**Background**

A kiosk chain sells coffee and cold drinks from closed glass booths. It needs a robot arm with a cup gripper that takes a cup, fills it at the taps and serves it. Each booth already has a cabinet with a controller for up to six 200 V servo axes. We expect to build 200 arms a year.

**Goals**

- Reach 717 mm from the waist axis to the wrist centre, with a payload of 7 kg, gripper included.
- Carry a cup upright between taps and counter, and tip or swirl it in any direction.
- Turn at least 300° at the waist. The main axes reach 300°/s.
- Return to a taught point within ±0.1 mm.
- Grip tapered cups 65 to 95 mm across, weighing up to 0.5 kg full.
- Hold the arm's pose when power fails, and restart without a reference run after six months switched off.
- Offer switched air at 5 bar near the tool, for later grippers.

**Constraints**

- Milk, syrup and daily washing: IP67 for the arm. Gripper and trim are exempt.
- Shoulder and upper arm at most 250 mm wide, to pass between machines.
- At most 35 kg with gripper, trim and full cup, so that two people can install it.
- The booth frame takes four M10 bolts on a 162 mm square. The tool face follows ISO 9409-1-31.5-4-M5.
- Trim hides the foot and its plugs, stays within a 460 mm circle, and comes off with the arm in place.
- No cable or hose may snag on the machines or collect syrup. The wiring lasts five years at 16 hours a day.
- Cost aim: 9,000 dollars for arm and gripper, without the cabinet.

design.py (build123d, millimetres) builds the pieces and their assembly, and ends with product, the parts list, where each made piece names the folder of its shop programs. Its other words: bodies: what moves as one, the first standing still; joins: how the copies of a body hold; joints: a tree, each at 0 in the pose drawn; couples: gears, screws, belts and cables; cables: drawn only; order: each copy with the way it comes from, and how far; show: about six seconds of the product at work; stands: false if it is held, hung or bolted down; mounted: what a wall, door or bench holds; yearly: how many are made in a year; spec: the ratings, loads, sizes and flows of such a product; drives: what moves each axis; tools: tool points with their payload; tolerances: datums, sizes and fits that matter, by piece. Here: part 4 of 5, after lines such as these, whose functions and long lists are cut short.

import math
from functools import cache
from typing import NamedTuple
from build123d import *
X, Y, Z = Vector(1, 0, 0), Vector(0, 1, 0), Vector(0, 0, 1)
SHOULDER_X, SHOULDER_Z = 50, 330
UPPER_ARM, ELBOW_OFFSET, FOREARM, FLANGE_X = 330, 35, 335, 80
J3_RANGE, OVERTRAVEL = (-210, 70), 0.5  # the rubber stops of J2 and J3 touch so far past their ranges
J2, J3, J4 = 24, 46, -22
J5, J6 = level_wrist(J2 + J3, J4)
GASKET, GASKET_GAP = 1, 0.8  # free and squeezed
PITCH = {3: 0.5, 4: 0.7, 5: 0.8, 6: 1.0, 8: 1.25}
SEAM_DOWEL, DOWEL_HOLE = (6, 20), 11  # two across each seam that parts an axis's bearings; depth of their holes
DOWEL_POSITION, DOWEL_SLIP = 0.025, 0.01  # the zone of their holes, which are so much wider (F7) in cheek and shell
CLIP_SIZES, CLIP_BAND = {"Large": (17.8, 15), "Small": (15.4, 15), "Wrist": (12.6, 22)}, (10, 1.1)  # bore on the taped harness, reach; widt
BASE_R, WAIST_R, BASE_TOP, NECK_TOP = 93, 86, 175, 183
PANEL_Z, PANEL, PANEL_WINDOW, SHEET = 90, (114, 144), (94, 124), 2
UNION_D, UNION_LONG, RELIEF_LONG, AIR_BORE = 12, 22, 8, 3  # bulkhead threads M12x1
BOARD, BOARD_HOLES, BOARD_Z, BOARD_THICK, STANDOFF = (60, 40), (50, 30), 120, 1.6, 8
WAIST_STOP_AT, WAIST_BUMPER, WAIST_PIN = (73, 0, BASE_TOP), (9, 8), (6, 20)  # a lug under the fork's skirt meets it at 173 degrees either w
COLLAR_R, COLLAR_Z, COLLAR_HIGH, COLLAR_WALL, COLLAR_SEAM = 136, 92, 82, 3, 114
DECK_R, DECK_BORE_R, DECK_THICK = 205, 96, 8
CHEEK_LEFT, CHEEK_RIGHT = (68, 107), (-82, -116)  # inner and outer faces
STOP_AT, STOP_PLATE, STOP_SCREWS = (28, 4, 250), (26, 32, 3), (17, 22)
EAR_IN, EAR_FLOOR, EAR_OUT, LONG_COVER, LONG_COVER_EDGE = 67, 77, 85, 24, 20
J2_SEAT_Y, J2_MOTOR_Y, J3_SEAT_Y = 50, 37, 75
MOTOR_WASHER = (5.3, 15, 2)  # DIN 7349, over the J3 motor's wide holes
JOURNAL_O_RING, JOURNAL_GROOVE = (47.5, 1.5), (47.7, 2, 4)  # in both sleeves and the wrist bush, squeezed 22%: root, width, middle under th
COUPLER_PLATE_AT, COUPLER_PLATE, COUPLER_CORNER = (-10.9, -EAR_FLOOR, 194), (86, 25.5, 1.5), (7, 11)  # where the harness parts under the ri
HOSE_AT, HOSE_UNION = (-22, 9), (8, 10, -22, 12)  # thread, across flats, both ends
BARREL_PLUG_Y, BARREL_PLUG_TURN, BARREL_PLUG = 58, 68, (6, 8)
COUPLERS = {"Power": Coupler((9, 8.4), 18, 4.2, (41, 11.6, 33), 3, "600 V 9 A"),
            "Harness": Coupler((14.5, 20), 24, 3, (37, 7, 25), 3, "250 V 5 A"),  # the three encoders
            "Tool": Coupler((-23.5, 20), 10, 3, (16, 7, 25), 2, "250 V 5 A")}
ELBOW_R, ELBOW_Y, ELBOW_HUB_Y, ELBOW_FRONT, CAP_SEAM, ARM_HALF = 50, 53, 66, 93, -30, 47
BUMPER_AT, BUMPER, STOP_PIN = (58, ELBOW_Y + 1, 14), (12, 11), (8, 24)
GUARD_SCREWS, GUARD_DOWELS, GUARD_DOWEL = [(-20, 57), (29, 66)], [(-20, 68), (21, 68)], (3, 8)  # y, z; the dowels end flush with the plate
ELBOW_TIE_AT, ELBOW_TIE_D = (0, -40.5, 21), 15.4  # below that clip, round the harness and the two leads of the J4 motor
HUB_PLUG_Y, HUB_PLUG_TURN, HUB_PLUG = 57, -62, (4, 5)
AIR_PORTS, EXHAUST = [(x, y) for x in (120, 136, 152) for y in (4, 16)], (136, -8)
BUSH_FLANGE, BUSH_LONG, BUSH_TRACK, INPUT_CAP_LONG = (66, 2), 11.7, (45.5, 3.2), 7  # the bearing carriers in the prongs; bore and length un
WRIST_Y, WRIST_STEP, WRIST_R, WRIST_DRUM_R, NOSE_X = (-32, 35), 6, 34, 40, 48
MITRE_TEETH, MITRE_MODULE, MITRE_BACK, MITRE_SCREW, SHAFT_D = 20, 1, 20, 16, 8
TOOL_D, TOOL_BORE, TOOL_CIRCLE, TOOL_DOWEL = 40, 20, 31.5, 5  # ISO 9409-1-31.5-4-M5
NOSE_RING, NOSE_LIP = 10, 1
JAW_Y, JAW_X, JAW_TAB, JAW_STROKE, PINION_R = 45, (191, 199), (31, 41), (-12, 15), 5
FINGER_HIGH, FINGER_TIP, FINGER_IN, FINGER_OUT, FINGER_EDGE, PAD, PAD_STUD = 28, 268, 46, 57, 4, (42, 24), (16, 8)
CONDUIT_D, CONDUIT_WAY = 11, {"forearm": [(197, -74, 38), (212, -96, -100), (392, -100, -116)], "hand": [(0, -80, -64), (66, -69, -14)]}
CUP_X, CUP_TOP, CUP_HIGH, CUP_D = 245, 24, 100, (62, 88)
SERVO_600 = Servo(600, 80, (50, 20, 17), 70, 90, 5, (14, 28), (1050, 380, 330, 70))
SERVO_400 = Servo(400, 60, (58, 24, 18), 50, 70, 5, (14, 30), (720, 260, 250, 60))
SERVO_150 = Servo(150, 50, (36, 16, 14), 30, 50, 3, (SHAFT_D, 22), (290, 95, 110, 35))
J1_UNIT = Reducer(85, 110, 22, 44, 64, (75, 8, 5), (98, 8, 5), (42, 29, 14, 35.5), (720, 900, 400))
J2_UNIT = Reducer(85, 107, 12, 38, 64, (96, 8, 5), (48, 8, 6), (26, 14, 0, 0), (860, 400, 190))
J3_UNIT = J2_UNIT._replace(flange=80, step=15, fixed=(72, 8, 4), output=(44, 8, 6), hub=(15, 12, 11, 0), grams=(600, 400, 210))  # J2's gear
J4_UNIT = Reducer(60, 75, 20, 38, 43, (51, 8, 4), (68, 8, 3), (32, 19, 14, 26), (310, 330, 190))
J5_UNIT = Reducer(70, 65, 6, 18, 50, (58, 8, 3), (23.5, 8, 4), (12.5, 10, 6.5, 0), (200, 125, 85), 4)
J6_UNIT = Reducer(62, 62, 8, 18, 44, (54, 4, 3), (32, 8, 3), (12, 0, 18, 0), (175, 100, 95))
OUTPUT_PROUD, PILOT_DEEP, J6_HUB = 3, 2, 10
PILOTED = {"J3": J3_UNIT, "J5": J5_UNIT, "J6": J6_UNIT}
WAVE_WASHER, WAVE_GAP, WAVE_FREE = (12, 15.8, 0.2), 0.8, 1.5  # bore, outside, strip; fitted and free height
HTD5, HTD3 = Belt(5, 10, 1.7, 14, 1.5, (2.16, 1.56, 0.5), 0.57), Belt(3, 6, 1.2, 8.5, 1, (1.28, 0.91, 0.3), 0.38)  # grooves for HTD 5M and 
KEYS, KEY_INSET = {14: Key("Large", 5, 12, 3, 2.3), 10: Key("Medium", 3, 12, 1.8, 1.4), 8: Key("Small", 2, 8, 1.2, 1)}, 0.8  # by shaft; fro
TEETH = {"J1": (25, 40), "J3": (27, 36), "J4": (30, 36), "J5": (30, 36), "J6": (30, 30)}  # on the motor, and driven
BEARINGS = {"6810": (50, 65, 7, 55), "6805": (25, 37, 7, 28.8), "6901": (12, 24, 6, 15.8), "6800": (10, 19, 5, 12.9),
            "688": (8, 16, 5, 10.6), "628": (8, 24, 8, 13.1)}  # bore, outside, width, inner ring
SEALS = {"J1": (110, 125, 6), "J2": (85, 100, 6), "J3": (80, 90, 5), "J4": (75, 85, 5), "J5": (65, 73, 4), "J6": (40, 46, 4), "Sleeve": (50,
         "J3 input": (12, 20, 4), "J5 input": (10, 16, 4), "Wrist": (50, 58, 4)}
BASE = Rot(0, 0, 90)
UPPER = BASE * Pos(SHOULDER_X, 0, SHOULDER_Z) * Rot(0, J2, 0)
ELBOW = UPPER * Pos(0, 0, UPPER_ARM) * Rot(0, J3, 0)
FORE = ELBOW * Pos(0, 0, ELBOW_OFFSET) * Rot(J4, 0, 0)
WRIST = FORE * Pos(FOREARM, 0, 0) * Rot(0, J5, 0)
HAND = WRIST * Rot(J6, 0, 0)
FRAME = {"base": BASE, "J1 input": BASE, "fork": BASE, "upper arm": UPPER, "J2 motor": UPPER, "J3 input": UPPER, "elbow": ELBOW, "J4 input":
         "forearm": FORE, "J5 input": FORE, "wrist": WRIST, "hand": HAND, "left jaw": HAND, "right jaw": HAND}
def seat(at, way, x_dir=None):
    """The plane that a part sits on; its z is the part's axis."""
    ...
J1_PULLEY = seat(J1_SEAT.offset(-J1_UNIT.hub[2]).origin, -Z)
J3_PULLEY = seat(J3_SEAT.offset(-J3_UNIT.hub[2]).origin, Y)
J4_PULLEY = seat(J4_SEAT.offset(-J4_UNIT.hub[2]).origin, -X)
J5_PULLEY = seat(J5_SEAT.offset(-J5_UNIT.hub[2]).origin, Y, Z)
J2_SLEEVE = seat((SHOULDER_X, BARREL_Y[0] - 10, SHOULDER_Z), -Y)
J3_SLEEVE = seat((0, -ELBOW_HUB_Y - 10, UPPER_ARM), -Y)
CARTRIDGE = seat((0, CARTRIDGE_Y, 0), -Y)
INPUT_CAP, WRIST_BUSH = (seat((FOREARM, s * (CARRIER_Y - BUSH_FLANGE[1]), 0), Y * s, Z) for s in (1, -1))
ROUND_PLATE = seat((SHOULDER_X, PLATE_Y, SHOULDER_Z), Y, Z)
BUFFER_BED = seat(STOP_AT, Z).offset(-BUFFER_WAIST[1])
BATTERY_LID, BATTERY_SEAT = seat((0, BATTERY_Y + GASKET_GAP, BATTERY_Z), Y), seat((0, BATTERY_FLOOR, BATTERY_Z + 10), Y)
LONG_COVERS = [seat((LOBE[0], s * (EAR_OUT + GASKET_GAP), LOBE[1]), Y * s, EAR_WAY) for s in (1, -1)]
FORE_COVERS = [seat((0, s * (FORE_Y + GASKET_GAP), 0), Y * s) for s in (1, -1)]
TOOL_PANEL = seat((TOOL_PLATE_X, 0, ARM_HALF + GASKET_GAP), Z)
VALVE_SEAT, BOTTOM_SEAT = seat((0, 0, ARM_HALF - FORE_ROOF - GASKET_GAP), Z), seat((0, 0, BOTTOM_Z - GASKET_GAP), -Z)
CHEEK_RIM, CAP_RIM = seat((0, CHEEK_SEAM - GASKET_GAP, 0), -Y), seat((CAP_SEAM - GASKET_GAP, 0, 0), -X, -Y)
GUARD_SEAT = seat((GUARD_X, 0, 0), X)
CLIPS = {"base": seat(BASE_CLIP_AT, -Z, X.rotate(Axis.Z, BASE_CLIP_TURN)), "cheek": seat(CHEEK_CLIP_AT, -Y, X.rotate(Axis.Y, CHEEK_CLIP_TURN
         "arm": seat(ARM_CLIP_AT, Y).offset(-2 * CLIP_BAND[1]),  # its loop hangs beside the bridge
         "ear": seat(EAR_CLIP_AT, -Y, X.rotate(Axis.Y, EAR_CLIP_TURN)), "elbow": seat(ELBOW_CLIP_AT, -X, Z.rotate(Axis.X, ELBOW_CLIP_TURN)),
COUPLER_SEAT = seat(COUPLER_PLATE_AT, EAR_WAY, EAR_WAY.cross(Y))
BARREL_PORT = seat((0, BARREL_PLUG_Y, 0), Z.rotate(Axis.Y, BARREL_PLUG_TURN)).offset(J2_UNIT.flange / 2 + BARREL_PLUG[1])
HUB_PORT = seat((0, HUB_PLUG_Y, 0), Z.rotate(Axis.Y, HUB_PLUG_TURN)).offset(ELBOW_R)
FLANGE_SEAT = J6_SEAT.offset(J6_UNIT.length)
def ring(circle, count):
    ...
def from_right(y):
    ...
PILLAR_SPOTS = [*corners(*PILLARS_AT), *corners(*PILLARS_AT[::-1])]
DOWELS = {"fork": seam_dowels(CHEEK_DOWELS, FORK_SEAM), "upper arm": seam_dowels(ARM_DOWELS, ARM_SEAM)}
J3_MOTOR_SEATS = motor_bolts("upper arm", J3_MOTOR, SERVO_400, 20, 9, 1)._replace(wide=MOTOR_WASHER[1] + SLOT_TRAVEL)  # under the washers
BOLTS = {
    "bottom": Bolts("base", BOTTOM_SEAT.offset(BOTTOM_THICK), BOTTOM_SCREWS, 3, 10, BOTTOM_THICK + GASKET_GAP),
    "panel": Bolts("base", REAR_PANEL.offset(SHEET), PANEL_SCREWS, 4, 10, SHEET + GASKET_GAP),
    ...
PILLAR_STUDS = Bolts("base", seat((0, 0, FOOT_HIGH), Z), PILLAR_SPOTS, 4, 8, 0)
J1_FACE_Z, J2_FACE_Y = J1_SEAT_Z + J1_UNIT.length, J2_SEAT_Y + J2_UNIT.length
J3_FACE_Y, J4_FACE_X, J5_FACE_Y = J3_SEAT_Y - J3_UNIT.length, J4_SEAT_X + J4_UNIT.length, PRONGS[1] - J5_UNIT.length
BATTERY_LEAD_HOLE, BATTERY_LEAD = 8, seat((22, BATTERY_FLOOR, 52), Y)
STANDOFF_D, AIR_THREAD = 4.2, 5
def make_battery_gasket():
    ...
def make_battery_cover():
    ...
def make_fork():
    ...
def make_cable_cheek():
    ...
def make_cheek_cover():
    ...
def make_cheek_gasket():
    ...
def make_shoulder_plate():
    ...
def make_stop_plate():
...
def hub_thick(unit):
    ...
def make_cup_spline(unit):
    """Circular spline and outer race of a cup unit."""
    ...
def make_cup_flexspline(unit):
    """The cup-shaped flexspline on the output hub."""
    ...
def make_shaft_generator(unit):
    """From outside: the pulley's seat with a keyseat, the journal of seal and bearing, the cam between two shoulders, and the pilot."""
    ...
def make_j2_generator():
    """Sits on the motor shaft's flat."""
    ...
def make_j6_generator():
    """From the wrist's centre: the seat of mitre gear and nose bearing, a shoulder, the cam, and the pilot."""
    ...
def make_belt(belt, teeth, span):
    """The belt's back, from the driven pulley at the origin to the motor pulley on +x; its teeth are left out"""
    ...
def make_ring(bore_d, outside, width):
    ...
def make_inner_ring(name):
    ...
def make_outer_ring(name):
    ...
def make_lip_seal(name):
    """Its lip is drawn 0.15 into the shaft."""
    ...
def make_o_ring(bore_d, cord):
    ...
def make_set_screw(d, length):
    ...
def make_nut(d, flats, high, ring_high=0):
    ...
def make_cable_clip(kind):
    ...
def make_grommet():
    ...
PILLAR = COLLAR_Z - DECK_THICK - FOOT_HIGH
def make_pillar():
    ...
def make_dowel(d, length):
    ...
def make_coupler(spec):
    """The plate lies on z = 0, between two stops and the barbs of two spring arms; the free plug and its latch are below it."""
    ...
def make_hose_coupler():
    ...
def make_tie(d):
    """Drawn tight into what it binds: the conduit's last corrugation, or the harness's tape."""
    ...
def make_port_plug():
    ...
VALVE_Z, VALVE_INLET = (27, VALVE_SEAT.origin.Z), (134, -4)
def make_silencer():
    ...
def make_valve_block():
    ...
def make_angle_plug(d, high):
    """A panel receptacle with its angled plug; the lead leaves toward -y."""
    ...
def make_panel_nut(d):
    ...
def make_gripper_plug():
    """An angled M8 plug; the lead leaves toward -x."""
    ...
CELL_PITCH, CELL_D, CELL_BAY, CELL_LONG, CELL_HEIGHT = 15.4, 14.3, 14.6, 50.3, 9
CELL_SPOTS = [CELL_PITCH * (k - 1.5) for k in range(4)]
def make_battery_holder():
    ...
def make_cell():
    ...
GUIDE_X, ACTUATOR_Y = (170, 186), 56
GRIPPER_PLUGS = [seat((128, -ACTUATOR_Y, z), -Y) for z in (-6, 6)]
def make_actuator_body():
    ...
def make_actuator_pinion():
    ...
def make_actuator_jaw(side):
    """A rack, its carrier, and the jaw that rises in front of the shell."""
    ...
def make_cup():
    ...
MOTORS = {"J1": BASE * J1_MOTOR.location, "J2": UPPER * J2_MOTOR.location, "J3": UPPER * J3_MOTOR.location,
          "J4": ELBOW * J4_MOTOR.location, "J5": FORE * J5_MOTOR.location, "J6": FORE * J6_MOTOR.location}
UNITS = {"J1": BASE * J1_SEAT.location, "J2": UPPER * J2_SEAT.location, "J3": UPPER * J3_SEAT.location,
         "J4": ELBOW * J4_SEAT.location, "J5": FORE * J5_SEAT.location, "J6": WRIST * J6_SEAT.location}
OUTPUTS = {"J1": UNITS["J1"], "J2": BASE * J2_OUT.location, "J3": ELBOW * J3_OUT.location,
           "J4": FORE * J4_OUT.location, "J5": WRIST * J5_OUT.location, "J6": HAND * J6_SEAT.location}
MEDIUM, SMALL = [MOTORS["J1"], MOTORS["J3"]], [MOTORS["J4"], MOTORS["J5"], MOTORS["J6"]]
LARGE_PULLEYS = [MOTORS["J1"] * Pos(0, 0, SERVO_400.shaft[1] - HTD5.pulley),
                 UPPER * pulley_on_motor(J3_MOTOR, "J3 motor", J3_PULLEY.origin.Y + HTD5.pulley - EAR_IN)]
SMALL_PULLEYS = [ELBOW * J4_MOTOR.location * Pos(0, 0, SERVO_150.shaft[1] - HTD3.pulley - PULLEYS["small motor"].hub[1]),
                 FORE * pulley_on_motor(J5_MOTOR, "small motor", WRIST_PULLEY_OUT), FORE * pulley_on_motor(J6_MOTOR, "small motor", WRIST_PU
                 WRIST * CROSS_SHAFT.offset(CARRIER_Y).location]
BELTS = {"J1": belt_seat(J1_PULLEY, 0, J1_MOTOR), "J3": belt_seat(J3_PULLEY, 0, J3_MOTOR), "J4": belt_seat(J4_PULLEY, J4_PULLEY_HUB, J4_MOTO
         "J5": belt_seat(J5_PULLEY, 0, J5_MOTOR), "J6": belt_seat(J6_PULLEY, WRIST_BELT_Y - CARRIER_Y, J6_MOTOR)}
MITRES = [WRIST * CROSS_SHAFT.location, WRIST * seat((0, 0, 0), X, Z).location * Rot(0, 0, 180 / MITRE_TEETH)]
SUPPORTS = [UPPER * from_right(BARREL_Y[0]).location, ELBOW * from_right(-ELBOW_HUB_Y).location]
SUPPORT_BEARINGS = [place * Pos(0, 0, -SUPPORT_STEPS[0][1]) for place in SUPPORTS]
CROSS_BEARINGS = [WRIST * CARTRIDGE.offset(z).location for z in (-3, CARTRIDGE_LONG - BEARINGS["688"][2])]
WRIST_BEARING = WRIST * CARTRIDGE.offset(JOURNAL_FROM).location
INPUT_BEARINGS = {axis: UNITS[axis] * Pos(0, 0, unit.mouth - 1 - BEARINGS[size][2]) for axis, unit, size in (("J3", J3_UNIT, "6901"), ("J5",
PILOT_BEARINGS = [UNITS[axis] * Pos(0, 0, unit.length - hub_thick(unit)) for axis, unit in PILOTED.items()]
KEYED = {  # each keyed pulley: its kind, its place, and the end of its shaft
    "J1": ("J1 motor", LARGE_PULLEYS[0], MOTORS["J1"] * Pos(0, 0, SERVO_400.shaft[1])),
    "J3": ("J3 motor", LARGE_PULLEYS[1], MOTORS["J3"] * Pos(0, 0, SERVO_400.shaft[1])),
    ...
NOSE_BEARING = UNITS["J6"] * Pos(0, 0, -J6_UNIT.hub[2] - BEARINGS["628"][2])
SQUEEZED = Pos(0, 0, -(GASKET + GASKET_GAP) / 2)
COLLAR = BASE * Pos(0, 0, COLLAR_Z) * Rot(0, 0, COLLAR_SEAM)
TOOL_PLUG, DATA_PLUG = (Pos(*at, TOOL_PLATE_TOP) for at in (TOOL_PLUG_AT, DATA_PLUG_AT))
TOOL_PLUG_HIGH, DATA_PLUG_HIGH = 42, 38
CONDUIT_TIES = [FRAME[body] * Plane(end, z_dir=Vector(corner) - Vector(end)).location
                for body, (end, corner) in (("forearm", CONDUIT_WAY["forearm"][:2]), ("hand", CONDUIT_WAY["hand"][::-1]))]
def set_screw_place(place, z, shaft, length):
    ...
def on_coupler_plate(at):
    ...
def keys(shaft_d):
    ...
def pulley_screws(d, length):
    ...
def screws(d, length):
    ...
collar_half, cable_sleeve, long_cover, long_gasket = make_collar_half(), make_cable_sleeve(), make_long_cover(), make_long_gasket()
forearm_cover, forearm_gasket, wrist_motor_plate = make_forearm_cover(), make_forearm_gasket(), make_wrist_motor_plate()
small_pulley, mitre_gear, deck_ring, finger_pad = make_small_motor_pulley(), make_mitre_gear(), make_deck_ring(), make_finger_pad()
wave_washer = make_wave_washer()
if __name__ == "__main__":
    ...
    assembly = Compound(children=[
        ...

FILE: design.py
        BASE * BATTERY_SEAT.location * make_battery_holder(),  # Battery holder-1
        BASE * BATTERY_LEAD.location * make_grommet(),  # Grommet-1
        *[BASE * BATTERY_SEAT.location * seat((x, -(-1) ** k * CELL_LONG / 2, CELL_HEIGHT - (CELL_BAY - CELL_D) / 2), Y * (-1) ** k).location * make_cell() for k, x in enumerate(CELL_SPOTS)],  # Cell
        BASE * BATTERY_LID.location * SQUEEZED * make_battery_gasket(),  # Battery gasket-1
        BASE * BATTERY_LID.location * make_battery_cover(),  # Battery cover-1
        *[BASE * place * make_pillar() for place in PILLAR_STUDS.places()],  # Pillar
        *[BASE * Pos(0, 0, COLLAR_Z - DECK_THICK) * Rot(0, 0, turn) * deck_ring for turn in (0, 180)],  # Deck ring
        *[COLLAR * Rot(0, 0, turn) * collar_half for turn in (0, 180)],  # Collar half
        UNITS["J1"] * make_hollow_spline(J1_UNIT),  # J1 circular spline-1
        OUTPUTS["J1"] * make_hollow_flexspline(J1_UNIT),  # J1 flexspline-1
        UNITS["J1"] * make_hollow_generator(J1_UNIT),  # J1 wave generator-1
        BASE * J1_PULLEY.location * make_j1_pulley(),  # J1 pulley-1
        BASE * BELTS["J1"][0] * make_belt(HTD5, TEETH["J1"], BELTS["J1"][1]),  # J1 belt-1
        MOTORS["J1"] * make_waist_motor_plate(),  # Waist motor plate-1
        BASE * Pos(0, 0, NECK_TOP) * make_lip_seal("J1"),  # J1 seal-1
        BASE * Pos(0, 0, J1_FACE_Z) * make_j1_guard_tube(),  # J1 guard tube-1
        BASE * seat(WAIST_STOP_AT, Z).offset(WAIST_BUMPER[1] - WAIST_PIN[1]).location * make_dowel(*WAIST_PIN),  # Waist stop pin-1
        BASE * Pos(*WAIST_STOP_AT) * make_ring(WAIST_PIN[0] - 0.4, *WAIST_BUMPER),  # Waist bumper-1
        BASE * make_fork(),  # Fork-1
        BASE * make_cable_cheek(),  # Cable cheek-1
        BASE * make_cheek_cover(),  # Cheek cover-1
        BASE * CHEEK_RIM.location * SQUEEZED * make_cheek_gasket(),  # Cheek gasket-1
        *[BASE * CLIPS[place].location * make_cable_clip("Large") for place in ("cheek", "base")],  # Large cable clip
        *[FRAME[body] * plane.offset(-SEAM_DOWEL[1] / 2).location * make_dowel(*SEAM_DOWEL) for body, planes in DOWELS.items() for plane in planes],  # Seam dowel
        BASE * BUFFER_BED.location * make_shoulder_buffer(),  # Shoulder buffer-1
        BASE * Pos(*STOP_AT) * make_stop_plate(),  # Stop plate-1
        BASE * ROUND_PLATE.location * make_shoulder_plate(),  # Shoulder plate-1
        BASE * ROUND_PLATE.offset(-0.6).location * make_o_ring(61, 1.5),  # Shoulder O ring-1
        UNITS["J2"] * make_cup_spline(J2_UNIT),  # J2 circular spline-1
        OUTPUTS["J2"] * make_cup_flexspline(J2_UNIT),  # J2 flexspline-1
        MOTORS["J2"] * Pos(0, 0, J2_SEAT_Y - J2_MOTOR_Y) * make_j2_generator(),  # J2 wave generator-1
        BASE * seat((SHOULDER_X, CHEEK_LEFT[0], SHOULDER_Z), -Y).location * make_lip_seal("J2"),  # J2 seal-1
        MOTORS["J2"] * make_servo_stator(SERVO_600),  # Large servo stator-1
        MOTORS["J2"] * make_servo_rotor(SERVO_600),  # Large servo rotor-1
        MOTORS["J2"] * make_servo_brake(SERVO_600),  # Large servo brake-1
        MOTORS["J2"] * make_servo_encoder(SERVO_600),  # Large servo encoder-1
        *[place * make_servo_stator(SERVO_400) for place in MEDIUM],  # Medium servo stator
        *[place * make_servo_rotor(SERVO_400) for place in MEDIUM],  # Medium servo rotor
        *[place * make_servo_brake(SERVO_400) for place in MEDIUM],  # Medium servo brake
        *[place * make_servo_encoder(SERVO_400) for place in MEDIUM],  # Medium servo encoder
        *[place * make_servo_stator(SERVO_150) for place in SMALL],  # Small servo stator
        *[place * make_servo_rotor(SERVO_150) for place in SMALL],  # Small servo rotor
        *[place * make_servo_brake(SERVO_150) for place in SMALL],  # Small servo brake
        *[place * make_servo_encoder(SERVO_150) for place in SMALL],  # Small servo encoder
        LARGE_PULLEYS[0] * make_j1_motor_pulley(),  # J1 motor pulley-1
        LARGE_PULLEYS[1] * make_j3_motor_pulley(),  # J3 motor pulley-1
        *[place * small_pulley for place in SMALL_PULLEYS],  # Small motor pulley
        *keys(14),  # Large key
        *keys(10),  # Medium key
        *keys(8),  # Small key
        *pulley_screws(4, 8),  # Large set screw
        *pulley_screws(3, 6),  # Small set screw
        UPPER * make_upper_arm(),  # Upper arm-1
        UPPER * make_arm_shell(),  # Arm shell-1
        UPPER * BARREL_PORT.location * make_set_screw(*BARREL_PLUG),  # Barrel plug-1
        UPPER * CLIPS["arm"].location * make_cable_clip("Large"),  # Large cable clip-3
        UPPER * CLIPS["ear"].location * make_cable_clip("Small"),  # Small cable clip-1
        UPPER * COUPLER_SEAT.location * make_coupler_plate(),  # Coupler plate-1
        on_coupler_plate(COUPLERS["Power"].at) * make_coupler(COUPLERS["Power"]),  # Power coupler-1
        on_coupler_plate(COUPLERS["Harness"].at) * make_coupler(COUPLERS["Harness"]),  # Harness coupler-1
        on_coupler_plate(COUPLERS["Tool"].at) * make_coupler(COUPLERS["Tool"]),  # Tool coupler-1
        on_coupler_plate(HOSE_AT) * make_hose_coupler(),  # Hose coupler-1
        on_coupler_plate((*HOSE_AT, COUPLER_PLATE[2])) * make_nut(*HOSE_UNION[:2], 3),  # Hose nut-1
        *[UPPER * place * make_ring(*MOTOR_WASHER) for place in J3_MOTOR_SEATS.places()],  # Motor washer
        BASE * J2_SLEEVE.location * cable_sleeve,  # Cable sleeve-1
        UPPER * J3_SLEEVE.location * cable_sleeve,  # Cable sleeve-2
        *[frame * plane.offset(-JOURNAL_GROOVE[2]).location * make_o_ring(*JOURNAL_O_RING) for frame, plane in ((BASE, J2_SLEEVE), (UPPER, J3_SLEEVE), (FORE, WRIST_BUSH))],  # Journal O ring
        *[place * make_inner_ring("6810") for place in SUPPORT_BEARINGS],  # Support bearing inner ring
        *[place * make_outer_ring("6810") for place in SUPPORT_BEARINGS],  # Support bearing outer ring
        *[place * make_lip_seal("Sleeve") for place in SUPPORTS],  # Sleeve seal
        *[UPPER * plane.location * long_cover for plane in LONG_COVERS],  # Long cover
        *[UPPER * plane.location * SQUEEZED * long_gasket for plane in LONG_COVERS],  # Long gasket
        UNITS["J3"] * make_cup_spline(J3_UNIT),  # J3 circular spline-1
        OUTPUTS["J3"] * make_cup_flexspline(J3_UNIT),  # J3 flexspline-1
        UNITS["J3"] * make_shaft_generator(J3_UNIT),  # J3 wave generator-1
        INPUT_BEARINGS["J3"] * make_inner_ring("6901"),  # J3 input bearing inner ring-1
        INPUT_BEARINGS["J3"] * make_outer_ring("6901"),  # J3 input bearing outer ring-1
        UPPER * seat((0, EAR_OUT, UPPER_ARM), Y).location * make_lip_seal("J3 input"),  # J3 input seal-1
        *[place * make_inner_ring("688") for place in PILOT_BEARINGS],  # Pilot bearing inner ring
        *[place * make_outer_ring("688") for place in PILOT_BEARINGS],  # Pilot bearing outer ring
        *[place * Pos(0, 0, BEARINGS["688"][2] + WAVE_GAP) * Rot(180, 0, 0) * wave_washer for place in PILOT_BEARINGS],  # Wave washer
        UPPER * J3_PULLEY.location * make_j3_pulley(),  # J3 pulley-1
        UPPER * BELTS["J3"][0] * make_belt(HTD5, TEETH["J3"], BELTS["J3"][1]),  # J3 belt-1
        ELBOW * seat((0, ELBOW_HUB_Y, 0), Y).location * make_lip_seal("J3"),  # J3 seal-1
        ELBOW * make_elbow_housing(),  # Elbow housing-1
        ELBOW * make_elbow_cap(),  # Elbow cap-1
        ELBOW * CAP_RIM.location * SQUEEZED * make_cap_gasket(),  # Cap gasket-1
        ELBOW * seat(BUMPER_AT, Y).offset(BUMPER[1] - STOP_PIN[1]).location * make_dowel(*STOP_PIN),  # Stop pin-1
        ELBOW * seat(BUMPER_AT, Y).location * make_ring(STOP_PIN[0] - 0.5, *BUMPER),  # Elbow bumper-1
        ELBOW * HUB_PORT.location * make_set_screw(*HUB_PLUG),  # Hub plug-1
        ELBOW * GUARD_SEAT.location * make_j4_guard_plate(),  # J4 guard plate-1
        *[ELBOW * GUARD_SEAT.location * Pos(*spot) * make_dowel(*GUARD_DOWEL) for spot in GUARD_DOWELS],  # Guard dowel
        *[FRAME[place] * CLIPS[place].location * make_cable_clip("Wrist") for place in ("elbow", "forearm")],  # Wrist cable clip
        ELBOW * seat(ELBOW_TIE_AT, Z, -X).location * make_tie(ELBOW_TIE_D),  # Harness tie-1
        UNITS["J4"] * make_hollow_spline(J4_UNIT),  # J4 circular spline-1
        OUTPUTS["J4"] * make_hollow_flexspline(J4_UNIT),  # J4 flexspline-1
        UNITS["J4"] * make_hollow_generator(J4_UNIT),  # J4 wave generator-1
        ELBOW * J4_PULLEY.location * make_j4_pulley(),  # J4 pulley-1
        ELBOW * BELTS["J4"][0] * make_belt(HTD3, TEETH["J4"], BELTS["J4"][1]),  # J4 belt-1
        *[place * wrist_motor_plate for place in SMALL],  # Wrist motor plate
        ELBOW * seat((ELBOW_FRONT, 0, ELBOW_OFFSET), X).location * make_lip_seal("J4"),  # J4 seal-1
        FORE * seat((J4_FACE_X, 0, 0), X).location * make_j4_guard_tube(),  # J4 guard tube-1
        FORE * make_forearm(),  # Forearm-1
        *[FORE * plane.location * forearm_cover for plane in FORE_COVERS],  # Forearm cover
        *[FORE * plane.location * SQUEEZED * forearm_gasket for plane in FORE_COVERS],  # Forearm gasket
        FORE * make_valve_block(),  # Valve block-1
        FORE * VALVE_SEAT.offset(GASKET_GAP).location * SQUEEZED * make_valve_gasket(),  # Valve gasket-1
        FORE * Pos(*EXHAUST, ARM_HALF) * make_silencer(),  # Silencer-1
        *[FORE * Pos(*spot, ARM_HALF) * make_port_plug() for spot in AIR_PORTS],  # Port plug
        FORE * TOOL_PANEL.location * make_tool_plate(),  # Tool plate-1
        FORE * TOOL_PANEL.location * SQUEEZED * make_tool_gasket(),  # Tool gasket-1
        FORE * TOOL_PLUG * make_angle_plug(TOOL_PLUG_D, TOOL_PLUG_HIGH),  # Tool connector-1
        FORE * DATA_PLUG * make_angle_plug(DATA_PLUG_D, DATA_PLUG_HIGH),  # Data connector-1
        FORE * TOOL_PLUG * Pos(0, 0, -SHEET - 3) * make_panel_nut(TOOL_PLUG_D),  # Ring nut M16-1
        FORE * DATA_PLUG * Pos(0, 0, -SHEET - 3) * make_panel_nut(DATA_PLUG_D),  # Ring nut M12-1
        UNITS["J5"] * make_cup_spline(J5_UNIT),  # J5 circular spline-1
        OUTPUTS["J5"] * make_cup_flexspline(J5_UNIT),  # J5 flexspline-1
        UNITS["J5"] * make_shaft_generator(J5_UNIT),  # J5 wave generator-1
        FORE * INPUT_CAP.location * make_j5_input_cap(),  # J5 input cap-1
        INPUT_BEARINGS["J5"] * make_inner_ring("6800"),  # J5 input bearing inner ring-1
        INPUT_BEARINGS["J5"] * make_outer_ring("6800"),  # J5 input bearing outer ring-1
        FORE * INPUT_CAP.offset(BUSH_FLANGE[1]).location * make_lip_seal("J5 input"),  # J5 input seal-1
        FORE * J5_PULLEY.location * make_j5_pulley(),  # J5 pulley-1
        FORE * BELTS["J5"][0] * make_belt(HTD3, TEETH["J5"], BELTS["J5"][1]),  # J5 belt-1
        FORE * BELTS["J6"][0] * make_belt(HTD3, TEETH["J6"], BELTS["J6"][1]),  # J6 belt-1
        WRIST * make_wrist_housing(),  # Wrist housing-1
        WRIST * seat((0, WRIST_Y[1], 0), Y).location * make_lip_seal("J5"),  # J5 seal-1
        WRIST * from_right(WRIST_Y[0]).location * make_lip_seal("Wrist"),  # Wrist seal-1
        FORE * WRIST_BUSH.location * make_wrist_bush(),  # Wrist bush-1
        WRIST * CARTRIDGE.location * make_bevel_cartridge(),  # Bevel cartridge-1
        WRIST_BEARING * make_inner_ring("6805"),  # Wrist bearing inner ring-1
        WRIST_BEARING * make_outer_ring("6805"),  # Wrist bearing outer ring-1
        *[place * make_inner_ring("688") for place in CROSS_BEARINGS],  # Shaft bearing inner ring
        *[place * make_outer_ring("688") for place in CROSS_BEARINGS],  # Shaft bearing outer ring
        MITRES[0] * make_cross_shaft(),  # Cross shaft-1
        *[place * mitre_gear for place in MITRES],  # Mitre gear
        *[set_screw_place(place, MITRE_SCREW, SHAFT_D, 4) * make_set_screw(3, 4) for place in MITRES],  # Gear set screw
        MITRES[1] * Pos(0, 0, MITRE_BACK) * make_ring(*GEAR_SPACER),  # Gear spacer-1
        NOSE_BEARING * make_inner_ring("628"),  # Nose bearing inner ring-1
        NOSE_BEARING * make_outer_ring("628"),  # Nose bearing outer ring-1
        UNITS["J6"] * Pos(0, 0, -J6_UNIT.hub[2]) * make_bearing_spacer(),  # Bearing spacer-1
        UNITS["J6"] * make_cup_spline(J6_UNIT),  # J6 circular spline-1
        OUTPUTS["J6"] * make_cup_flexspline(J6_UNIT),  # J6 flexspline-1

        MITRES[1] * Pos(0, 0, NOSE_X) * make_j6_generator(),  # J6 wave generator-1
        WRIST * FLANGE_SEAT.offset(-OUTPUT_PROUD).location * make_nose_ring(),  # Nose ring-1
        WRIST * FLANGE_SEAT.offset(NOSE_RING - NOSE_LIP - OUTPUT_PROUD).location * make_lip_seal("J6"),  # J6 seal-1
        HAND * FLANGE_SEAT.location * make_tool_flange(),  # Tool flange-1
        HAND * FLANGE_SEAT.location * Pos(*DOWEL_SPOT, -5) * make_dowel(TOOL_DOWEL, 24),  # Dowel-1
        HAND * ADAPTER_SEAT.location * make_gripper_adapter(),  # Gripper adapter-1
        HAND * make_actuator_body(),  # Gripper actuator-1
        HAND * make_actuator_pinion(),  # Gripper pinion-1
        HAND * make_actuator_jaw(1),  # Left jaw-1
        HAND * make_actuator_jaw(-1),  # Right jaw-1
        HAND * make_gripper_shell(),  # Gripper shell-1
        HAND * make_gripper_lid(),  # Gripper lid-1
        *[HAND * plane.location * make_gripper_plug() for plane in GRIPPER_PLUGS],  # Gripper plug
        *[place * make_tie(CONDUIT_D) for place in CONDUIT_TIES],  # Conduit tie
        HAND * make_finger(),  # Finger-1
        HAND * make_right_finger(),  # Right finger-1
        *[HAND * seat((CUP_X, s * FINGER_IN, 0), Y * s, X * -s).location * finger_pad for s in (1, -1)],  # Finger pad
        HAND * Pos(CUP_X, 0, CUP_TOP - CUP_HIGH) * make_cup(),  # Cup-1
        *screws(3, 6),  # Screw M3x6
        *screws(3, 8),  # Screw M3x8
        *screws(3, 10),  # Screw M3x10
        *screws(3, 12),  # Screw M3x12
        *screws(3, 16),  # Screw M3x16
        *screws(3, 20),  # Screw M3x20
        *screws(3, 25),  # Screw M3x25
        *screws(3, 30),  # Screw M3x30
        *screws(4, 4),  # Screw M4x4
        *screws(4, 6),  # Screw M4x6
        *screws(4, 8),  # Screw M4x8
        *screws(4, 10),  # Screw M4x10
        *screws(4, 12),  # Screw M4x12
        *screws(4, 16),  # Screw M4x16
        *screws(4, 20),  # Screw M4x20
        *screws(5, 12),  # Screw M5x12
        *screws(5, 16),  # Screw M5x16
        *screws(5, 20),  # Screw M5x20
        *screws(5, 30),  # Screw M5x30
        *screws(6, 10),  # Screw M6x10
        *screws(6, 12),  # Screw M6x12
        *screws(6, 16),  # Screw M6x16
        *screws(6, 35),  # Screw M6x35
    ])


# ================================================================ the product
def screws_of(*keys):
    """The copies' names of those screwed joints."""
    names, count = {}, {}
    for key, bolts in BOLTS.items():
        piece = f"Screw M{bolts.d}x{bolts.length}"
        names[key] = [f"{piece}-{count.get(piece, 0) + k + 1}" for k in range(len(bolts.spots))]
        count[piece] = count.get(piece, 0) + len(bolts.spots)
    return [name for key in keys for name in names[key]]


def copies(piece, count):
    return [f"{piece}-{k + 1}" for k in range(count)]


def point(frame, at=(0, 0, 0)):
    return [round(v, 4) for v in (frame * Pos(*at)).position]


def way(frame, along=Z):
    return [round(v, 7) for v in (frame * Pos(*along)).position - frame.position]


def made(name, material, finish, **more):
    return {name: {"folder": name.lower().replace(" ", "_"), "material": material, "finish": finish, **more}}


def bought(name, what, material, finish, grams, **more):
    return {name: {"bought": what, "material": material, "finish": finish, "grams": grams, **more}}


def threads(spots, d, z0, z1, plane=Plane.XY, male=False, pitch=None):
    return [{"male": male, "d": d, "pitch": pitch or PITCH[d], "from": point(plane.location, (*s, z0)), "to": point(plane.location, (*s, z1))} for s in spots]


def servo_pieces(size, servo, torque):
    what = f"AC servo motor 200 V {servo.watts} W, {torque} N m, 6500 rpm, flange {servo.side}, with 24 V spring brake and absolute encoder"
    return {**bought(f"{size} servo stator", what, "steel", "black paint", servo.grams[0], threads=threads(ring(servo.circle, 4), servo.screw, 0, -11)),
            **bought(f"{size} servo rotor", what, "steel", "steel", servo.grams[1], threads=threads([(0, 0)], 5, servo.shaft[1], servo.shaft[1] - 10) if servo is SERVO_600 else []),
            **bought(f"{size} servo brake", what, "steel", "zinc steel", servo.grams[2]),
            **bought(f"{size} servo encoder", what, "PBT-GF30", "#c0281e plastic", servo.grams[3])}


def reducer_pieces(axis, unit, kind):
    what, hollow, nose = f"strain wave reducer {kind}, with crossed-roller bearing", unit in (J1_UNIT, J4_UNIT), unit.hub[2]
    fixed = [] if unit in (J2_UNIT, J6_UNIT) else threads(ring(*unit.fixed[:2]), unit.fixed[2], 0, 11)
    output = [] if hollow else threads(ring(*unit.output[:2]), unit.output[2], unit.length, unit.length - hub_thick(unit) + 0.5)
    return {**bought(f"{axis} circular spline", what, "steel", WHITE if unit is J6_UNIT else "blackened steel", unit.grams[0], threads=fixed),
            **bought(f"{axis} flexspline", what, "steel", "steel", unit.grams[1], threads=output),
            **bought(f"{axis} wave generator", what, "steel", "steel", unit.grams[2], threads=threads(ring(unit.hub[3], 4), 3, -nose, 8 - nose) if unit.hub[3] else [])}


def bearing_pieces(name, what, grams):
    return {**bought(f"{name} bearing inner ring", what, "bearing steel 100Cr6", "steel", 0.4 * grams), **bought(f"{name} bearing outer ring", what, "bearing steel 100Cr6", "steel", 0.6 * grams)}


WHITE, CAST, BAR, STAINLESS, RUBBER = "white paint", "aluminium A356", "aluminium 6061-T6", "stainless steel 304", "rubber EPDM"
CASTINGS = ["Base", "Battery cover", "Fork", "Cable cheek", "Cheek cover", "Upper arm", "Arm shell", "Long cover", "Elbow housing", "Elbow cap", "Forearm", "Forearm cover", "Wrist housing"]
SHORT_GRIPS = {(b.d, b.length) for b in BOLTS.values() if 0 < b.grip < b.d}  # screws of these sizes come with their thread lock on them
PIECES = {}
for entry in [
    *(made(name, CAST, WHITE) for name in CASTINGS),  # the foundry treats them to T6
    *(made(name, BAR, WHITE) for name in ("Shoulder plate", "Nose ring")),
    *(made(name, BAR, "aluminium") for name in ("J5 input cap", "Bevel cartridge", "Bearing spacer", "Gripper adapter", "J1 motor pulley", "J3 motor pulley", "Small motor pulley", "J1 pulley", "J3 pulley", "J4 pulley", "J5 pulley")),
    *(made(name, STAINLESS, "stainless steel") for name in ("Stop plate", "Tool plate")),
    made("Connector plate", "steel DC01", "zinc steel"),  # under 60 HRB: steel clinch studs take sheet to 80 HRB, stainless standoffs to 70
    *(made(name, "stainless steel 303", "stainless steel") for name in ("Tool flange", "Cross shaft")),
    *(made(name, "stainless steel 420", "stainless steel") for name in ("Cable sleeve", "Wrist bush")),
    *(made(name, "mild steel S235", "zinc steel") for name in ("Waist motor plate", "Wrist motor plate")),
    *(made(f"{name} gasket", RUBBER, "light grey rubber") for name in ("Bottom", "Connector", "Battery", "Cheek", "Long", "Cap", "Forearm", "Tool")),
    *(made(name, "rubber NBR", "black rubber") for name in ("Valve gasket", "Shoulder buffer")),
    *(made(name, "acetal (POM)", "white plastic") for name in ("J1 guard tube", "J4 guard tube", "Finger", "Right finger")),
    *(made(name, "PA12", WHITE) for name in ("Gripper shell", "Gripper lid")),
    *(made(name, "aluminium 5052-H32", "aluminium") for name in ("Bottom plate", "Coupler plate")),
    made("Collar half", "ABS", "white plastic"), made("Deck ring", "acrylic", "black plastic"), made("Finger pad", "silicone", "#6b6258 plastic"), made("Backup board", "FR4", "green plastic"),
    made("J4 guard plate", "mild steel S235", "zinc steel"),
    servo_pieces("Large", SERVO_600, 1.91), servo_pieces("Medium", SERVO_400, 1.27), servo_pieces("Small", SERVO_150, 0.48),
    reducer_pieces("J1", J1_UNIT, "size 25, 50:1, hollow shaft"), reducer_pieces("J2", J2_UNIT, "size 25, 100:1"), reducer_pieces("J3", J3_UNIT, "size 25, 50:1, input shaft"),
    reducer_pieces("J4", J4_UNIT, "size 17, 50:1, hollow shaft"), reducer_pieces("J5", J5_UNIT, "size 20 flat, 50:1, input shaft"), reducer_pieces("J6", J6_UNIT, "size 17 flat, 30:1, input shaft"),
    bearing_pieces("Support", "ball bearing 6810-2RS 50x65x7", 52), bearing_pieces("Wrist", "ball bearing 6805-2RS 25x37x7", 22),
    bearing_pieces("J3 input", "ball bearing 6901-2Z 12x24x6, clearance C3", 11), bearing_pieces("J5 input", "ball bearing 6800-2Z 10x19x5, clearance C3", 5), bearing_pieces("Pilot", "ball bearing 688-2Z 8x16x5", 4),
    bearing_pieces("Shaft", "ball bearing 688-2RS 8x16x5, clearance C3", 4), bearing_pieces("Nose", "ball bearing 628-2RS 8x24x8, clearance C3", 18),
    *(bought(f"{name} seal", "rotary lip seal {}x{}x{}".format(*sizes), "rubber NBR", "black rubber", sizes[1] // 6) for name, sizes in SEALS.items()),
    *(bought(f"{axis} belt", f"timing belt HTD {size}", "rubber CR", "black rubber", grams)
      for axis, size, grams in (("J1", "275-5M-10", 10), ("J3", "510-5M-10", 19), ("J4", "201-3M-6", 3), ("J5", "312-3M-6", 5), ("J6", "420-3M-6", 6))),
    bought("Mitre gear", "mitre bevel gear, module 1, 20 teeth, bore 8, hardened", "steel C45", "steel", 13, threads=threads([(0, 0)], 3, 8, 4, seat((0, 0, MITRE_SCREW), X))),
    *(bought(f"{key.size} key", f"parallel key DIN 6885 A {key.wide}x{key.wide}x{key.long}", "steel C45", "steel", round(key.wide ** 2 * key.long / 140, 1)) for key in KEYS.values()),
    bought("Wave washer", "bearing preload wave washer {}x{}x{}, free height {}, 20 N at {}".format(*WAVE_WASHER, WAVE_FREE, WAVE_GAP), "spring steel", "blackened steel", 0.1, flexible=True),
    *(bought(f"{kind} tie", "nylon cable tie 2.5 mm", "PA6", "black plastic", 0.2) for kind in ("Conduit", "Harness")),
    bought("Gear spacer", "ground spacer ring 8x12x2", "steel", "steel", 1), bought("Motor washer", "thick washer DIN 7349 5.3x15x2", "steel", "zinc steel", 2.4),
    bought("Main socket", "sealed circular connector socket MIL-DTL-26482 24-31, 31 crimp contacts size 16, 600 V 13 A, keyed, with flange seal", "aluminium", "nickel", 45),
    bought("Signal socket", "sealed circular connector socket MIL-DTL-26482 20-41, 41 crimp contacts size 20, 600 V 7.5 A, keyed, with flange seal", "aluminium", "nickel", 32),
    *(bought(f"{name} coupler", f"panel-mount crimp connector with its latched, keyed plug, {spec.poles} poles in two rows, pitch {spec.pitch}, {spec.rating}", "PA6 V0",
             "white plastic" if name == "Power" else "black plastic", round(spec.poles * spec.pitch / 7)) for name, spec in COUPLERS.items()),
    bought("Hose coupler", "push-in bulkhead union M8x1 for 4 mm tube", "brass", "nickel", 8, threads=threads([(0, 0)], HOSE_UNION[0], 0, HOSE_UNION[3], male=True, pitch=1)),
    bought("Hose nut", "bulkhead nut M8x1", "brass", "nickel", 1, threads=threads([(0, 0)], HOSE_UNION[0], 0, 3, pitch=1)),
    bought("Relief valve", "housing relief valve M12x1, opens at 0.1 bar, with sealing ring", "brass", "nickel", 12, threads=threads([(0, 0)], UNION_D, 0, -RELIEF_LONG, male=True, pitch=1)),
    bought("Air inlet", "push-in bulkhead union M12x1 for 4 mm tube, with sealing ring", "brass", "nickel", 16, threads=threads([(0, 0)], UNION_D, 0, -UNION_LONG, male=True, pitch=1)),
    bought("Union nut", "bulkhead nut M12x1", "brass", "nickel", 2, threads=threads([(0, 0)], UNION_D, 0, 4, pitch=1)),
    bought("Silencer", "exhaust silencer M5 with check flap", "brass", "nickel", 2, threads=threads([(0, 0)], AIR_THREAD, 0, -4, male=True)),
    bought("Standoff", "blind self-clinching standoff M3x8", "stainless steel 304", "stainless steel", 0.5, threads=threads([(0, 0)], 3, STANDOFF, SHEET)),
    bought("Earth lug", "crimp ring terminal M4, 1.5 mm2", "copper", "nickel", 1), bought("Grommet", "rubber grommet for an 8 mm hole in a 5 mm wall", RUBBER, "black rubber", 0.5),
    *(bought(f"{kind} cable clip", f"nylon P-clip {d:.0f} mm", "PA6", "white plastic", 1) for kind, (d, _) in CLIP_SIZES.items()),
    bought("Port plug", "blanking screw M5 with sealing ring", "brass", "nickel", 2, threads=threads([(0, 0)], AIR_THREAD, 0, -4, male=True)),
    bought("Valve block", "manifold with three 5/2 solenoid valves 24 V 0.5 W", "aluminium", "light grey plastic", 70, threads=threads(BOLTS["valves"].spots, 3, VALVE_Z[1], VALVE_Z[1] - 9)),
    bought("Pillar", "hexagon spacer M4 x 70, male and female", "aluminium", "aluminium", 10, threads=threads([(0, 0)], 4, 0, -PILLAR_STUDS.length, male=True) + threads([(0, 0)], 4, PILLAR, PILLAR - 10)),
    bought("Battery holder", "battery holder 4 x AA with leads", "PP", "black plastic", 15),
    bought("Stop pin", "hardened dowel pin 8 m6 x 24 (ISO 8734)", "bearing steel 100Cr6", "steel", 9), bought("Elbow bumper", "rubber sleeve 7.5 x 12 x 11", "rubber NBR", "black rubber", 1),
    bought("Waist stop pin", "hardened dowel pin 6 m6 x 20 (ISO 8734)", "bearing steel 100Cr6", "steel", 4.4), bought("Waist bumper", "rubber sleeve 5.6 x 9 x 8", "rubber NBR", "black rubber", 0.4),
    bought("Tool connector", "M16 panel connector with angled plug, 12 poles, 24 V 3 A", "brass", "nickel", 55, threads=threads([(0, 0)], TOOL_PLUG_D, 0, -9, male=True, pitch=PLUG_PITCH[TOOL_PLUG_D])),
    bought("Data connector", "M12 panel connector with angled plug, 4 poles, 24 V", "PA6", "black plastic", 22, threads=threads([(0, 0)], DATA_PLUG_D, 0, -9, male=True, pitch=PLUG_PITCH[DATA_PLUG_D])),
    *(bought(f"Ring nut M{d}", f"slotted ring nut M{d}x{PLUG_PITCH[d]}", "brass", "nickel", 2, threads=threads([(0, 0)], d, 3, 0, pitch=PLUG_PITCH[d])) for d in (TOOL_PLUG_D, DATA_PLUG_D)),
    bought("Gripper actuator", ACTUATOR := "electric parallel gripper actuator 24 V 20 W 50 N: gear motor, encoder, driver, rack and pinion", "aluminium", "aluminium", 460,
           threads=[*(t for key in ("shell", "shell lid") for t in threads(BOLTS[key].spots, 3, -2, -10, BOLTS[key].plane)), *(t for plane in GRIPPER_PLUGS for t in threads([(0, 0)], 8, 0, -6, plane, pitch=1))]),
    bought("Gripper pinion", ACTUATOR, "steel", "steel", 25),
    *(bought(f"{side.title()} jaw", ACTUATOR, "aluminium", WHITE, 45, threads=threads(BOLTS[f"{side} finger"].spots, 3, -3, -10, BOLTS[f"{side} finger"].plane)) for side in ("left", "right")),
    bought("Gripper plug", "M8 angled plug with coupling screw, 4 poles", "PA6", "#3f7a45 plastic", 6, threads=threads([(0, 0)], 8, 0, -5, male=True, pitch=1)),
    bought("Cup", "cold cup 12 oz with its drink", "PET", "#c8701a plastic", 330, prop=True),
    *({name: {"bought": what}} for name, what in (("Socket stud", "STUD M3x10"), ("Socket nut", "ISO10511 M3"), ("Earth stud", "STUD M4x10"), ("Earth nut", "ISO10511 M4"),
                                                  ("Cell", "CELL AA"), ("Shoulder O ring", "ORING 61x1.5"), ("Journal O ring", "ORING {}x{}".format(*JOURNAL_O_RING)), ("Dowel", "ISO2338 5x24"), ("Seam dowel", "ISO2338 6x20"), ("Hub plug", "ISO4026 M4x5"),
                                                  ("Guard dowel", "ISO2338 {}x{}".format(*GUARD_DOWEL)), ("Barrel plug", "ISO4026 M6x8"), ("Large set screw", "ISO4026 M4x8"), ("Small set screw", "ISO4026 M3x6"), ("Gear set screw", "ISO4026 M3x4"))),
    *({f"Screw M{b.d}x{b.length}": {"bought": f"ISO4762 M{b.d}x{b.length}" + (" with thread lock" if (b.d, b.length) in SHORT_GRIPS else ""), "finish": "nickel"}} for b in BOLTS.values()),
]:
    PIECES.update(entry)

SERVO_OF = {"J1": ("Medium", 1), "J2": ("Large", 1), "J3": ("Medium", 2), "J4": ("Small", 1), "J5": ("Small", 2), "J6": ("Small", 3)}


def pulley_set(wheel, key, size, n):
    return [wheel, key, f"{size} set screw-{2 * n - 1}", f"{size} set screw-{2 * n}"]


PULLEY_OF = {**{axis: pulley_set(f"{axis} motor pulley-1", f"Large key-{n}", "Large", n) for n, axis in enumerate(("J1", "J3"), 1)},
             **{axis: pulley_set(f"Small motor pulley-{n}", f"Small key-{n}", "Small", n) for n, axis in enumerate(("J4", "J5", "J6", "cross"), 1)},
             "J3 input": pulley_set("J3 pulley-1", "Medium key-1", "Large", 3), "J5 input": pulley_set("J5 pulley-1", "Small key-5", "Small", 5)}


def servo(axis, *parts):
    return ["{} servo {part}-{}".format(*SERVO_OF[axis], part=part) for part in parts or ("stator", "rotor", "brake", "encoder")]


def servo_case(axis):
    return servo(axis, "stator", "brake", "encoder")


def reducer(axis):
    return [f"{axis} {part}-1" for part in ("circular spline", "flexspline", "wave generator")]


def bearing(name, n=1):
    return [f"{name} bearing inner ring-{n}", f"{name} bearing outer ring-{n}"]


PANEL_COUPLERS = [f"{name} coupler-1" for name in COUPLERS]
BODIES = {
    "base": ["Base-1"],
    "fork": ["Fork-1", "Cable cheek-1", "Cheek cover-1", "Stop plate-1", "Shoulder plate-1", "Shoulder O ring-1", "J1 flexspline-1", "J1 guard tube-1", "J2 flexspline-1", "J2 seal-1",
             "Cable sleeve-1", "Journal O ring-1", "Support bearing inner ring-1", "Cheek gasket-1", "Large cable clip-1", "Earth lug-2", "Shoulder buffer-1", "Seam dowel-1", "Seam dowel-2"],
    "upper arm": ["Upper arm-1", "Arm shell-1", *copies("Long cover", 2), *copies("Long gasket", 2), "J2 circular spline-1", "J3 circular spline-1", *servo_case("J2"), *servo_case("J3"), "J3 belt-1",
                  "Support bearing outer ring-1", "Sleeve seal-1", "Cable sleeve-2", "Journal O ring-2", "Support bearing inner ring-2", "Large cable clip-3", "Small cable clip-1", "Barrel plug-1", "Seam dowel-3", "Seam dowel-4",
                  "J3 input bearing outer ring-1", "J3 input seal-1", *copies("Motor washer", 4), "Coupler plate-1", *PANEL_COUPLERS, "Hose coupler-1", "Hose nut-1"],
    "elbow": ["Elbow housing-1", "Elbow cap-1", "Elbow bumper-1", "J3 flexspline-1", "J3 seal-1", "Support bearing outer ring-2", "Sleeve seal-2", "J4 circular spline-1", "J4 seal-1", "J4 belt-1",
              *servo_case("J4"), "Wrist motor plate-1", "Cap gasket-1", "Stop pin-1", "Pilot bearing outer ring-1", "Wave washer-1", "Hub plug-1", "J4 guard plate-1", *copies("Guard dowel", 2), "Wrist cable clip-1", "Harness tie-1"],
    "forearm": ["Forearm-1", *copies("Forearm cover", 2), *copies("Forearm gasket", 2), "J4 flexspline-1", "J4 guard tube-1", *servo_case("J5"), *servo_case("J6"), "Wrist motor plate-2", "Wrist motor plate-3",
                "J5 belt-1", "J6 belt-1", "J5 circular spline-1", "Wrist bearing outer ring-1", "Valve block-1", *copies("Port plug", 6), "Tool plate-1", "Tool connector-1", "Data connector-1", "Ring nut M16-1", "Ring nut M12-1",
                "Valve gasket-1", "Silencer-1", "Tool gasket-1", "J5 input cap-1", "J5 input bearing outer ring-1", "J5 input seal-1", "Wrist bush-1", "Journal O ring-3", "Wrist cable clip-2", "Conduit tie-1"],
    "wrist": ["Wrist housing-1", "J5 flexspline-1", "J5 seal-1", "Bevel cartridge-1", "Wrist bearing inner ring-1", *copies("Shaft bearing outer ring", 2), "Nose bearing outer ring-1", "Bearing spacer-1",
              "J6 circular spline-1", "Nose ring-1", "J6 seal-1", "Wrist seal-1", "Pilot bearing outer ring-2", "Wave washer-2"],
    "hand": ["J6 flexspline-1", "Tool flange-1", "Dowel-1", "Gripper adapter-1", "Gripper actuator-1", "Gripper shell-1", "Gripper lid-1", *copies("Gripper plug", 2),
             "Pilot bearing outer ring-3", "Wave washer-3", "Conduit tie-2"],
    "pinion": ["Gripper pinion-1"],
    "left jaw": ["Left jaw-1", "Finger-1", "Finger pad-1"],
    "right jaw": ["Right jaw-1", "Right finger-1", "Finger pad-2"],
    "cup": ["Cup-1"],
    **{f"{axis} input": [f"{axis} wave generator-1", f"{axis} pulley-1"] for axis in ("J1", "J4")},
    **{f"{axis} input": [f"{axis} wave generator-1", *PULLEY_OF[f"{axis} input"], f"{axis} input bearing inner ring-1", f"Pilot bearing inner ring-{n}"] for n, axis in ((1, "J3"), (2, "J5"))},
    **{f"{axis} motor": [*servo(axis, "rotor"), *PULLEY_OF[axis]] for axis in BELTS},
    "J2 motor": [*servo("J2", "rotor"), "J2 wave generator-1"],
    "J6 input": ["J6 wave generator-1", "Mitre gear-2", "Gear set screw-2", "Gear spacer-1", "Nose bearing inner ring-1", "Pilot bearing inner ring-3"],
    "cross shaft": ["Cross shaft-1", "Mitre gear-1", "Gear set screw-1", *copies("Shaft bearing inner ring", 2), *PULLEY_OF["cross"]],
}
for key, bolts in BOLTS.items():
    BODIES[bolts.body] += screws_of(key)


def hinge(name, on, moves, frame, axis=Z, travel=None, now=0):
    return {"name": name, "type": "hinge", "on": on, "moves": moves, "at": point(frame), "axis": way(frame, axis), **({"range": [round(end - now, 1) for end in travel]} if travel else {})}


def slide(name, moves, at, axis, travel, **more):
    return {"name": name, "type": "slide", "on": "hand", "moves": moves, "at": point(HAND, at), "axis": way(HAND, axis), "range": travel, **more}


CARRIER = {"J1": "base", "J2": "upper arm", "J3": "upper arm", "J4": "elbow", "J5": "forearm", "J6": "forearm"}
# The ranges are the arm's own. The kiosk's fittings are kept clear by the controller's interference zones: J2 to 135 degrees over collar and deck,
# J3 from -205 to 62 while J4 turns plugs or covers toward the upper arm, J5 to 110 either way while J6 turns the gripper on edge,
# and J6 to 180 either way for the gripper's lead; a joint has no word for these
JOINTS = [
    hinge("J1", "base", "fork", UNITS["J1"], Z, (-170, 170)),
    hinge("J2", "fork", "upper arm", UPPER, Y, (-100, 145), J2),
    hinge("J3", "upper arm", "elbow", ELBOW, Y, J3_RANGE, J3),
    hinge("J4", "elbow", "forearm", FORE * Pos(J4_FACE_X, 0, 0), X, (-190, 190), J4),
    hinge("J5", "forearm", "wrist", WRIST, Y, (-125, 125), J5),
    hinge("J6", "wrist", "hand", HAND * Pos(NOSE_X, 0, 0), X, (-360, 360), J6),
    *(hinge(f"{axis} input", CARRIER[axis], f"{axis} input", UNITS[axis]) for axis in ("J1", "J3", "J4", "J5")),
    hinge("J6 input", "wrist", "J6 input", MITRES[1]),
    hinge("cross shaft", "wrist", "cross shaft", MITRES[0]),
    *(hinge(f"{axis} motor", CARRIER[axis], f"{axis} motor", MOTORS[axis]) for axis in MOTORS),
    slide("grip", "left jaw", (GUIDE_X[0], 0, PINION_R), Y, JAW_STROKE),
    hinge("pinion", "hand", "pinion", HAND * Pos(GUIDE_X[0], 0, 0), X),
    slide("right jaw", "right jaw", (GUIDE_X[0], 0, -PINION_R), -Y, JAW_STROKE),
    slide("cup", "cup", (CUP_X, 0, 0), Z, (0, CUP_HIGH), loose=True),  # the pads squeeze it, and it is free only when the jaws open
]
RACK = math.degrees(1 / PINION_R)
COUPLES = [
    *({"follows": f"{axis} {'motor' if axis == 'J2' else 'input'}", "drive": axis, "ratio": ratio, "between": [f"{axis} wave generator-1", f"{axis} flexspline-1"], "unit": True}
      for axis, ratio in (("J1", -50), ("J2", 100), ("J3", 50), ("J4", -50), ("J5", 50), ("J6", -30))),
    *({"follows": f"{axis} motor", "drive": f"{axis} input", "between": [PULLEY_OF[axis][0], f"{axis} pulley-1"], "belt": f"{axis} belt-1"} for axis in ("J1", "J3", "J4", "J5")),
    {"follows": "cross shaft", "drive": "J6 input", "ratio": -1, "between": ["Mitre gear-1", "Mitre gear-2"]},
    # The J6 motor also turns once for each turn of J5, which carries the cross shaft; a couple has only one drive
    {"follows": "J6 motor", "drive": "cross shaft", "between": [PULLEY_OF["J6"][0], PULLEY_OF["cross"][0]], "belt": "J6 belt-1"},
    {"follows": "pinion", "drive": "grip", "ratio": -RACK, "between": ["Gripper pinion-1", "Left jaw-1"], "unit": True},
    {"follows": "right jaw", "drive": "pinion", "ratio": -1 / RACK, "between": ["Right jaw-1", "Gripper pinion-1"], "unit": True},
]
# Rated torque: the motor's x ratio (80, 100, 66.7, 60, 60, 30 with the belts) x 0.75, or the reducer's limit for mean torque if that is less;
# At full speed the wave generators turn at 3750, 5070, 4330, 4580, 4540 and 5000 rpm; greased, size 25 allows 5600, size 20 6500 and size 17 7300.
DRIVES = [
    *({"joint": axis, "by": servo(axis, "stator", "rotor"), "rated": rated, "peak": peak, "speed": speed, "brake": True, **({"with": "J5"} if axis == "J6" else {})}
      for axis, rated, peak, speed in (("J1", 72, 127, 450), ("J2", 140, 204, 304), ("J3", 63, 127, 520), ("J4", 21, 44, 550), ("J5", 21, 39, 545), ("J6", 10.5, 16, 1000))),
    {"joint": "grip", "by": ["Gripper actuator-1", "Gripper pinion-1"], "rated": 50, "peak": 80, "speed": 80},
]
# Metal seams (fork to cheek, arm to shell, reducer seats, the wrist's nose) and the screws through them get liquid gasket; it is not drawn
# Studs and standoffs are self-clinching, pressed in after plating with sealant under their heads: the sheet flows into their grooves
JOINS = [[a, b, "press"] for a, b in [
    ("J1 seal-1", "Base-1"), ("J2 seal-1", "Fork-1"), ("J3 seal-1", "Elbow housing-1"), ("J4 seal-1", "Elbow housing-1"), ("J5 seal-1", "Wrist housing-1"), ("J6 seal-1", "Nose ring-1"),
    ("Sleeve seal-1", "Arm shell-1"), ("Sleeve seal-2", "Elbow housing-1"), ("Support bearing outer ring-1", "Arm shell-1"), ("Support bearing outer ring-2", "Elbow housing-1"),
    *((f"Support bearing inner ring-{n}", f"Cable sleeve-{n}") for n in (1, 2)), ("Wrist bearing inner ring-1", "Bevel cartridge-1"), ("Wrist bearing outer ring-1", "Wrist bush-1"),
    *((f"Shaft bearing inner ring-{n}", "Cross shaft-1") for n in (1, 2)), *((f"Shaft bearing outer ring-{n}", "Bevel cartridge-1") for n in (1, 2)),
    ("Nose bearing inner ring-1", "J6 wave generator-1"), ("Nose bearing outer ring-1", "Wrist housing-1"), ("Dowel-1", "Tool flange-1"),
    *((name, "Connector plate-1") for name in (*copies("Standoff", 4), *copies("Socket stud", 8), *copies("Earth stud", 2))),
    ("Stop pin-1", "Elbow housing-1"), ("Elbow bumper-1", "Stop pin-1"), ("Waist stop pin-1", "Base-1"), ("Waist bumper-1", "Waist stop pin-1"), ("Wrist seal-1", "Wrist housing-1"),
    *zip(copies("Seam dowel", 4), ("Fork-1", "Fork-1", "Upper arm-1", "Upper arm-1")), *((name, "Elbow housing-1") for name in copies("Guard dowel", 2)),
    *(pair for axis, carrier in (("J3", "Upper arm-1"), ("J5", "J5 input cap-1")) for pair in (
        (f"{axis} input bearing outer ring-1", carrier), (f"{axis} input seal-1", carrier), (f"{axis} input bearing inner ring-1", f"{axis} wave generator-1"))),
    *((f"Pilot bearing inner ring-{n}", f"{axis} wave generator-1") for n, axis in enumerate(PILOTED, 1)),
]] + [[a, b, "snap"] for a, b in [
    *((name, "Battery holder-1") for name in copies("Cell", 4)), *zip(copies("Collar half", 2), copies("Deck ring", 2)),
    ("Finger pad-1", "Finger-1"), ("Finger pad-2", "Right finger-1"), ("Grommet-1", "Base-1"), *((name, "Coupler plate-1") for name in PANEL_COUPLERS),
]]
TOLERANCES = {name: {"features": [{"at": point(plane.location, Z * side * DOWEL_HOLE / 2), "size": "H7", "position": DOWEL_POSITION} for plane in DOWELS[body]]}
              for name, body, side in (("Fork", "fork", 1), ("Cable cheek", "fork", -1), ("Upper arm", "upper arm", 1), ("Arm shell", "upper arm", -1))}


# ---------------------------------------------------------------- order of assembly
def put(names, frame=None, along=Z, travel=60):
    return {"put": [names] if isinstance(names, str) else names, **({"from": way(frame, along), "travel": travel} if frame else {})}


def screw(key, travel=0):
    bolts = BOLTS[key]
    return put(screws_of(key), FRAME[bolts.body] * bolts.plane.location, Z, travel or bolts.length + bolts.sunk + 4)


def group(name, *steps):
    return {"group": name, "steps": list(steps)}


def drive_pulley(axis):
    (wheel, key, *grubs), (name, place, end) = PULLEY_OF[axis], KEYED[axis]
    return put(key, end, X, 6), put(wheel, end, Z, 40), *(put(grub, place * hole.location, Z, tip_radius(*PULLEYS[name][:2])) for grub, hole in zip(grubs, set_screw_axes(name)))


def motor_on_plate(axis, plate, along, travel):
    frame = MOTORS[axis]
    return (group(f"{axis} motor", put(servo(axis)), put(plate, frame), screw(f"{axis} motor"), *drive_pulley(axis)),
            put(f"@{axis} motor", frame, along, travel), screw(f"{axis} plate", travel))


def from_outside(names):
    """One at each pillar, brought in under the fork and then screwed down."""
    return [{"put": [name], "path": [way(BASE, Z * 20), way(BASE, Vector(*spot))]} for name, spot in zip(names, PILLAR_SPOTS)]


def sealed_journal(name, n, frame):
    """Its O-ring is stretched into the groove, and both are pushed in from the right."""
    return group(f"journal {n}", put(name), put(f"Journal O ring-{n}", frame, Y, 25)), put(f"@journal {n}", frame, -Y)


def belt(axis):
    return {"put": [f"{axis} belt-1"], "in_place": "wound"}  # an endless belt, slipped over its pulleys with the motor loose and then tensioned


ORDER = [
    put("Base-1"), put("J1 seal-1", BASE), put("Waist stop pin-1", BASE), put("Waist bumper-1", BASE),
    put("Grommet-1", BASE, Y), put("Battery holder-1", BASE, Y), screw("holder"), put(copies("Cell", 4), BASE, Y), put("Battery gasket-1", BASE, Y), put("Battery cover-1", BASE, Y), screw("battery"),
    group("waist", put("Fork-1"), put(["Seam dowel-1", "Seam dowel-2"], BASE, -Y), put("J1 guard tube-1", BASE, -Z), put(reducer("J1"), BASE, -Z, 110), screw("J1 output"),
          put("J2 seal-1", BASE, -Y, 30), put("Shoulder buffer-1", BASE), put("Stop plate-1", BASE), screw("stop"), screw("lug plugs")),
    put("@waist", BASE, Z, 90), screw("J1 fixed"), put("J1 pulley-1", BASE, -Z, 150), screw("J1 pulley"), *motor_on_plate("J1", "Waist motor plate-1", -Z, 150), belt("J1"),

    group("upper arm", put("Upper arm-1"), put(["Seam dowel-3", "Seam dowel-4"], UPPER, -Y), put(bearing("J3 input"), UPPER, -Y),
          put(servo("J2"), UPPER, -Y, 130), screw("J2 motor"), put(reducer("J2"), UPPER, Y), screw("J2 fixed"), screw("J2 shaft", 40), put("Barrel plug-1", UPPER, BARREL_PORT.z_dir, 12),
          put(servo("J3"), UPPER, -Y, 160), put(copies("Motor washer", 4), UPPER, Y), screw("J3 motor"), *drive_pulley("J3")),
    {"put": ["@upper arm"], "path": [way(BASE, -Y * 24), way(BASE, Z * 200)]},
    screw("J2 output"), put("Shoulder O ring-1", BASE, Y), put("Shoulder plate-1", BASE, Y), screw("round plate"), screw("grease plug"),
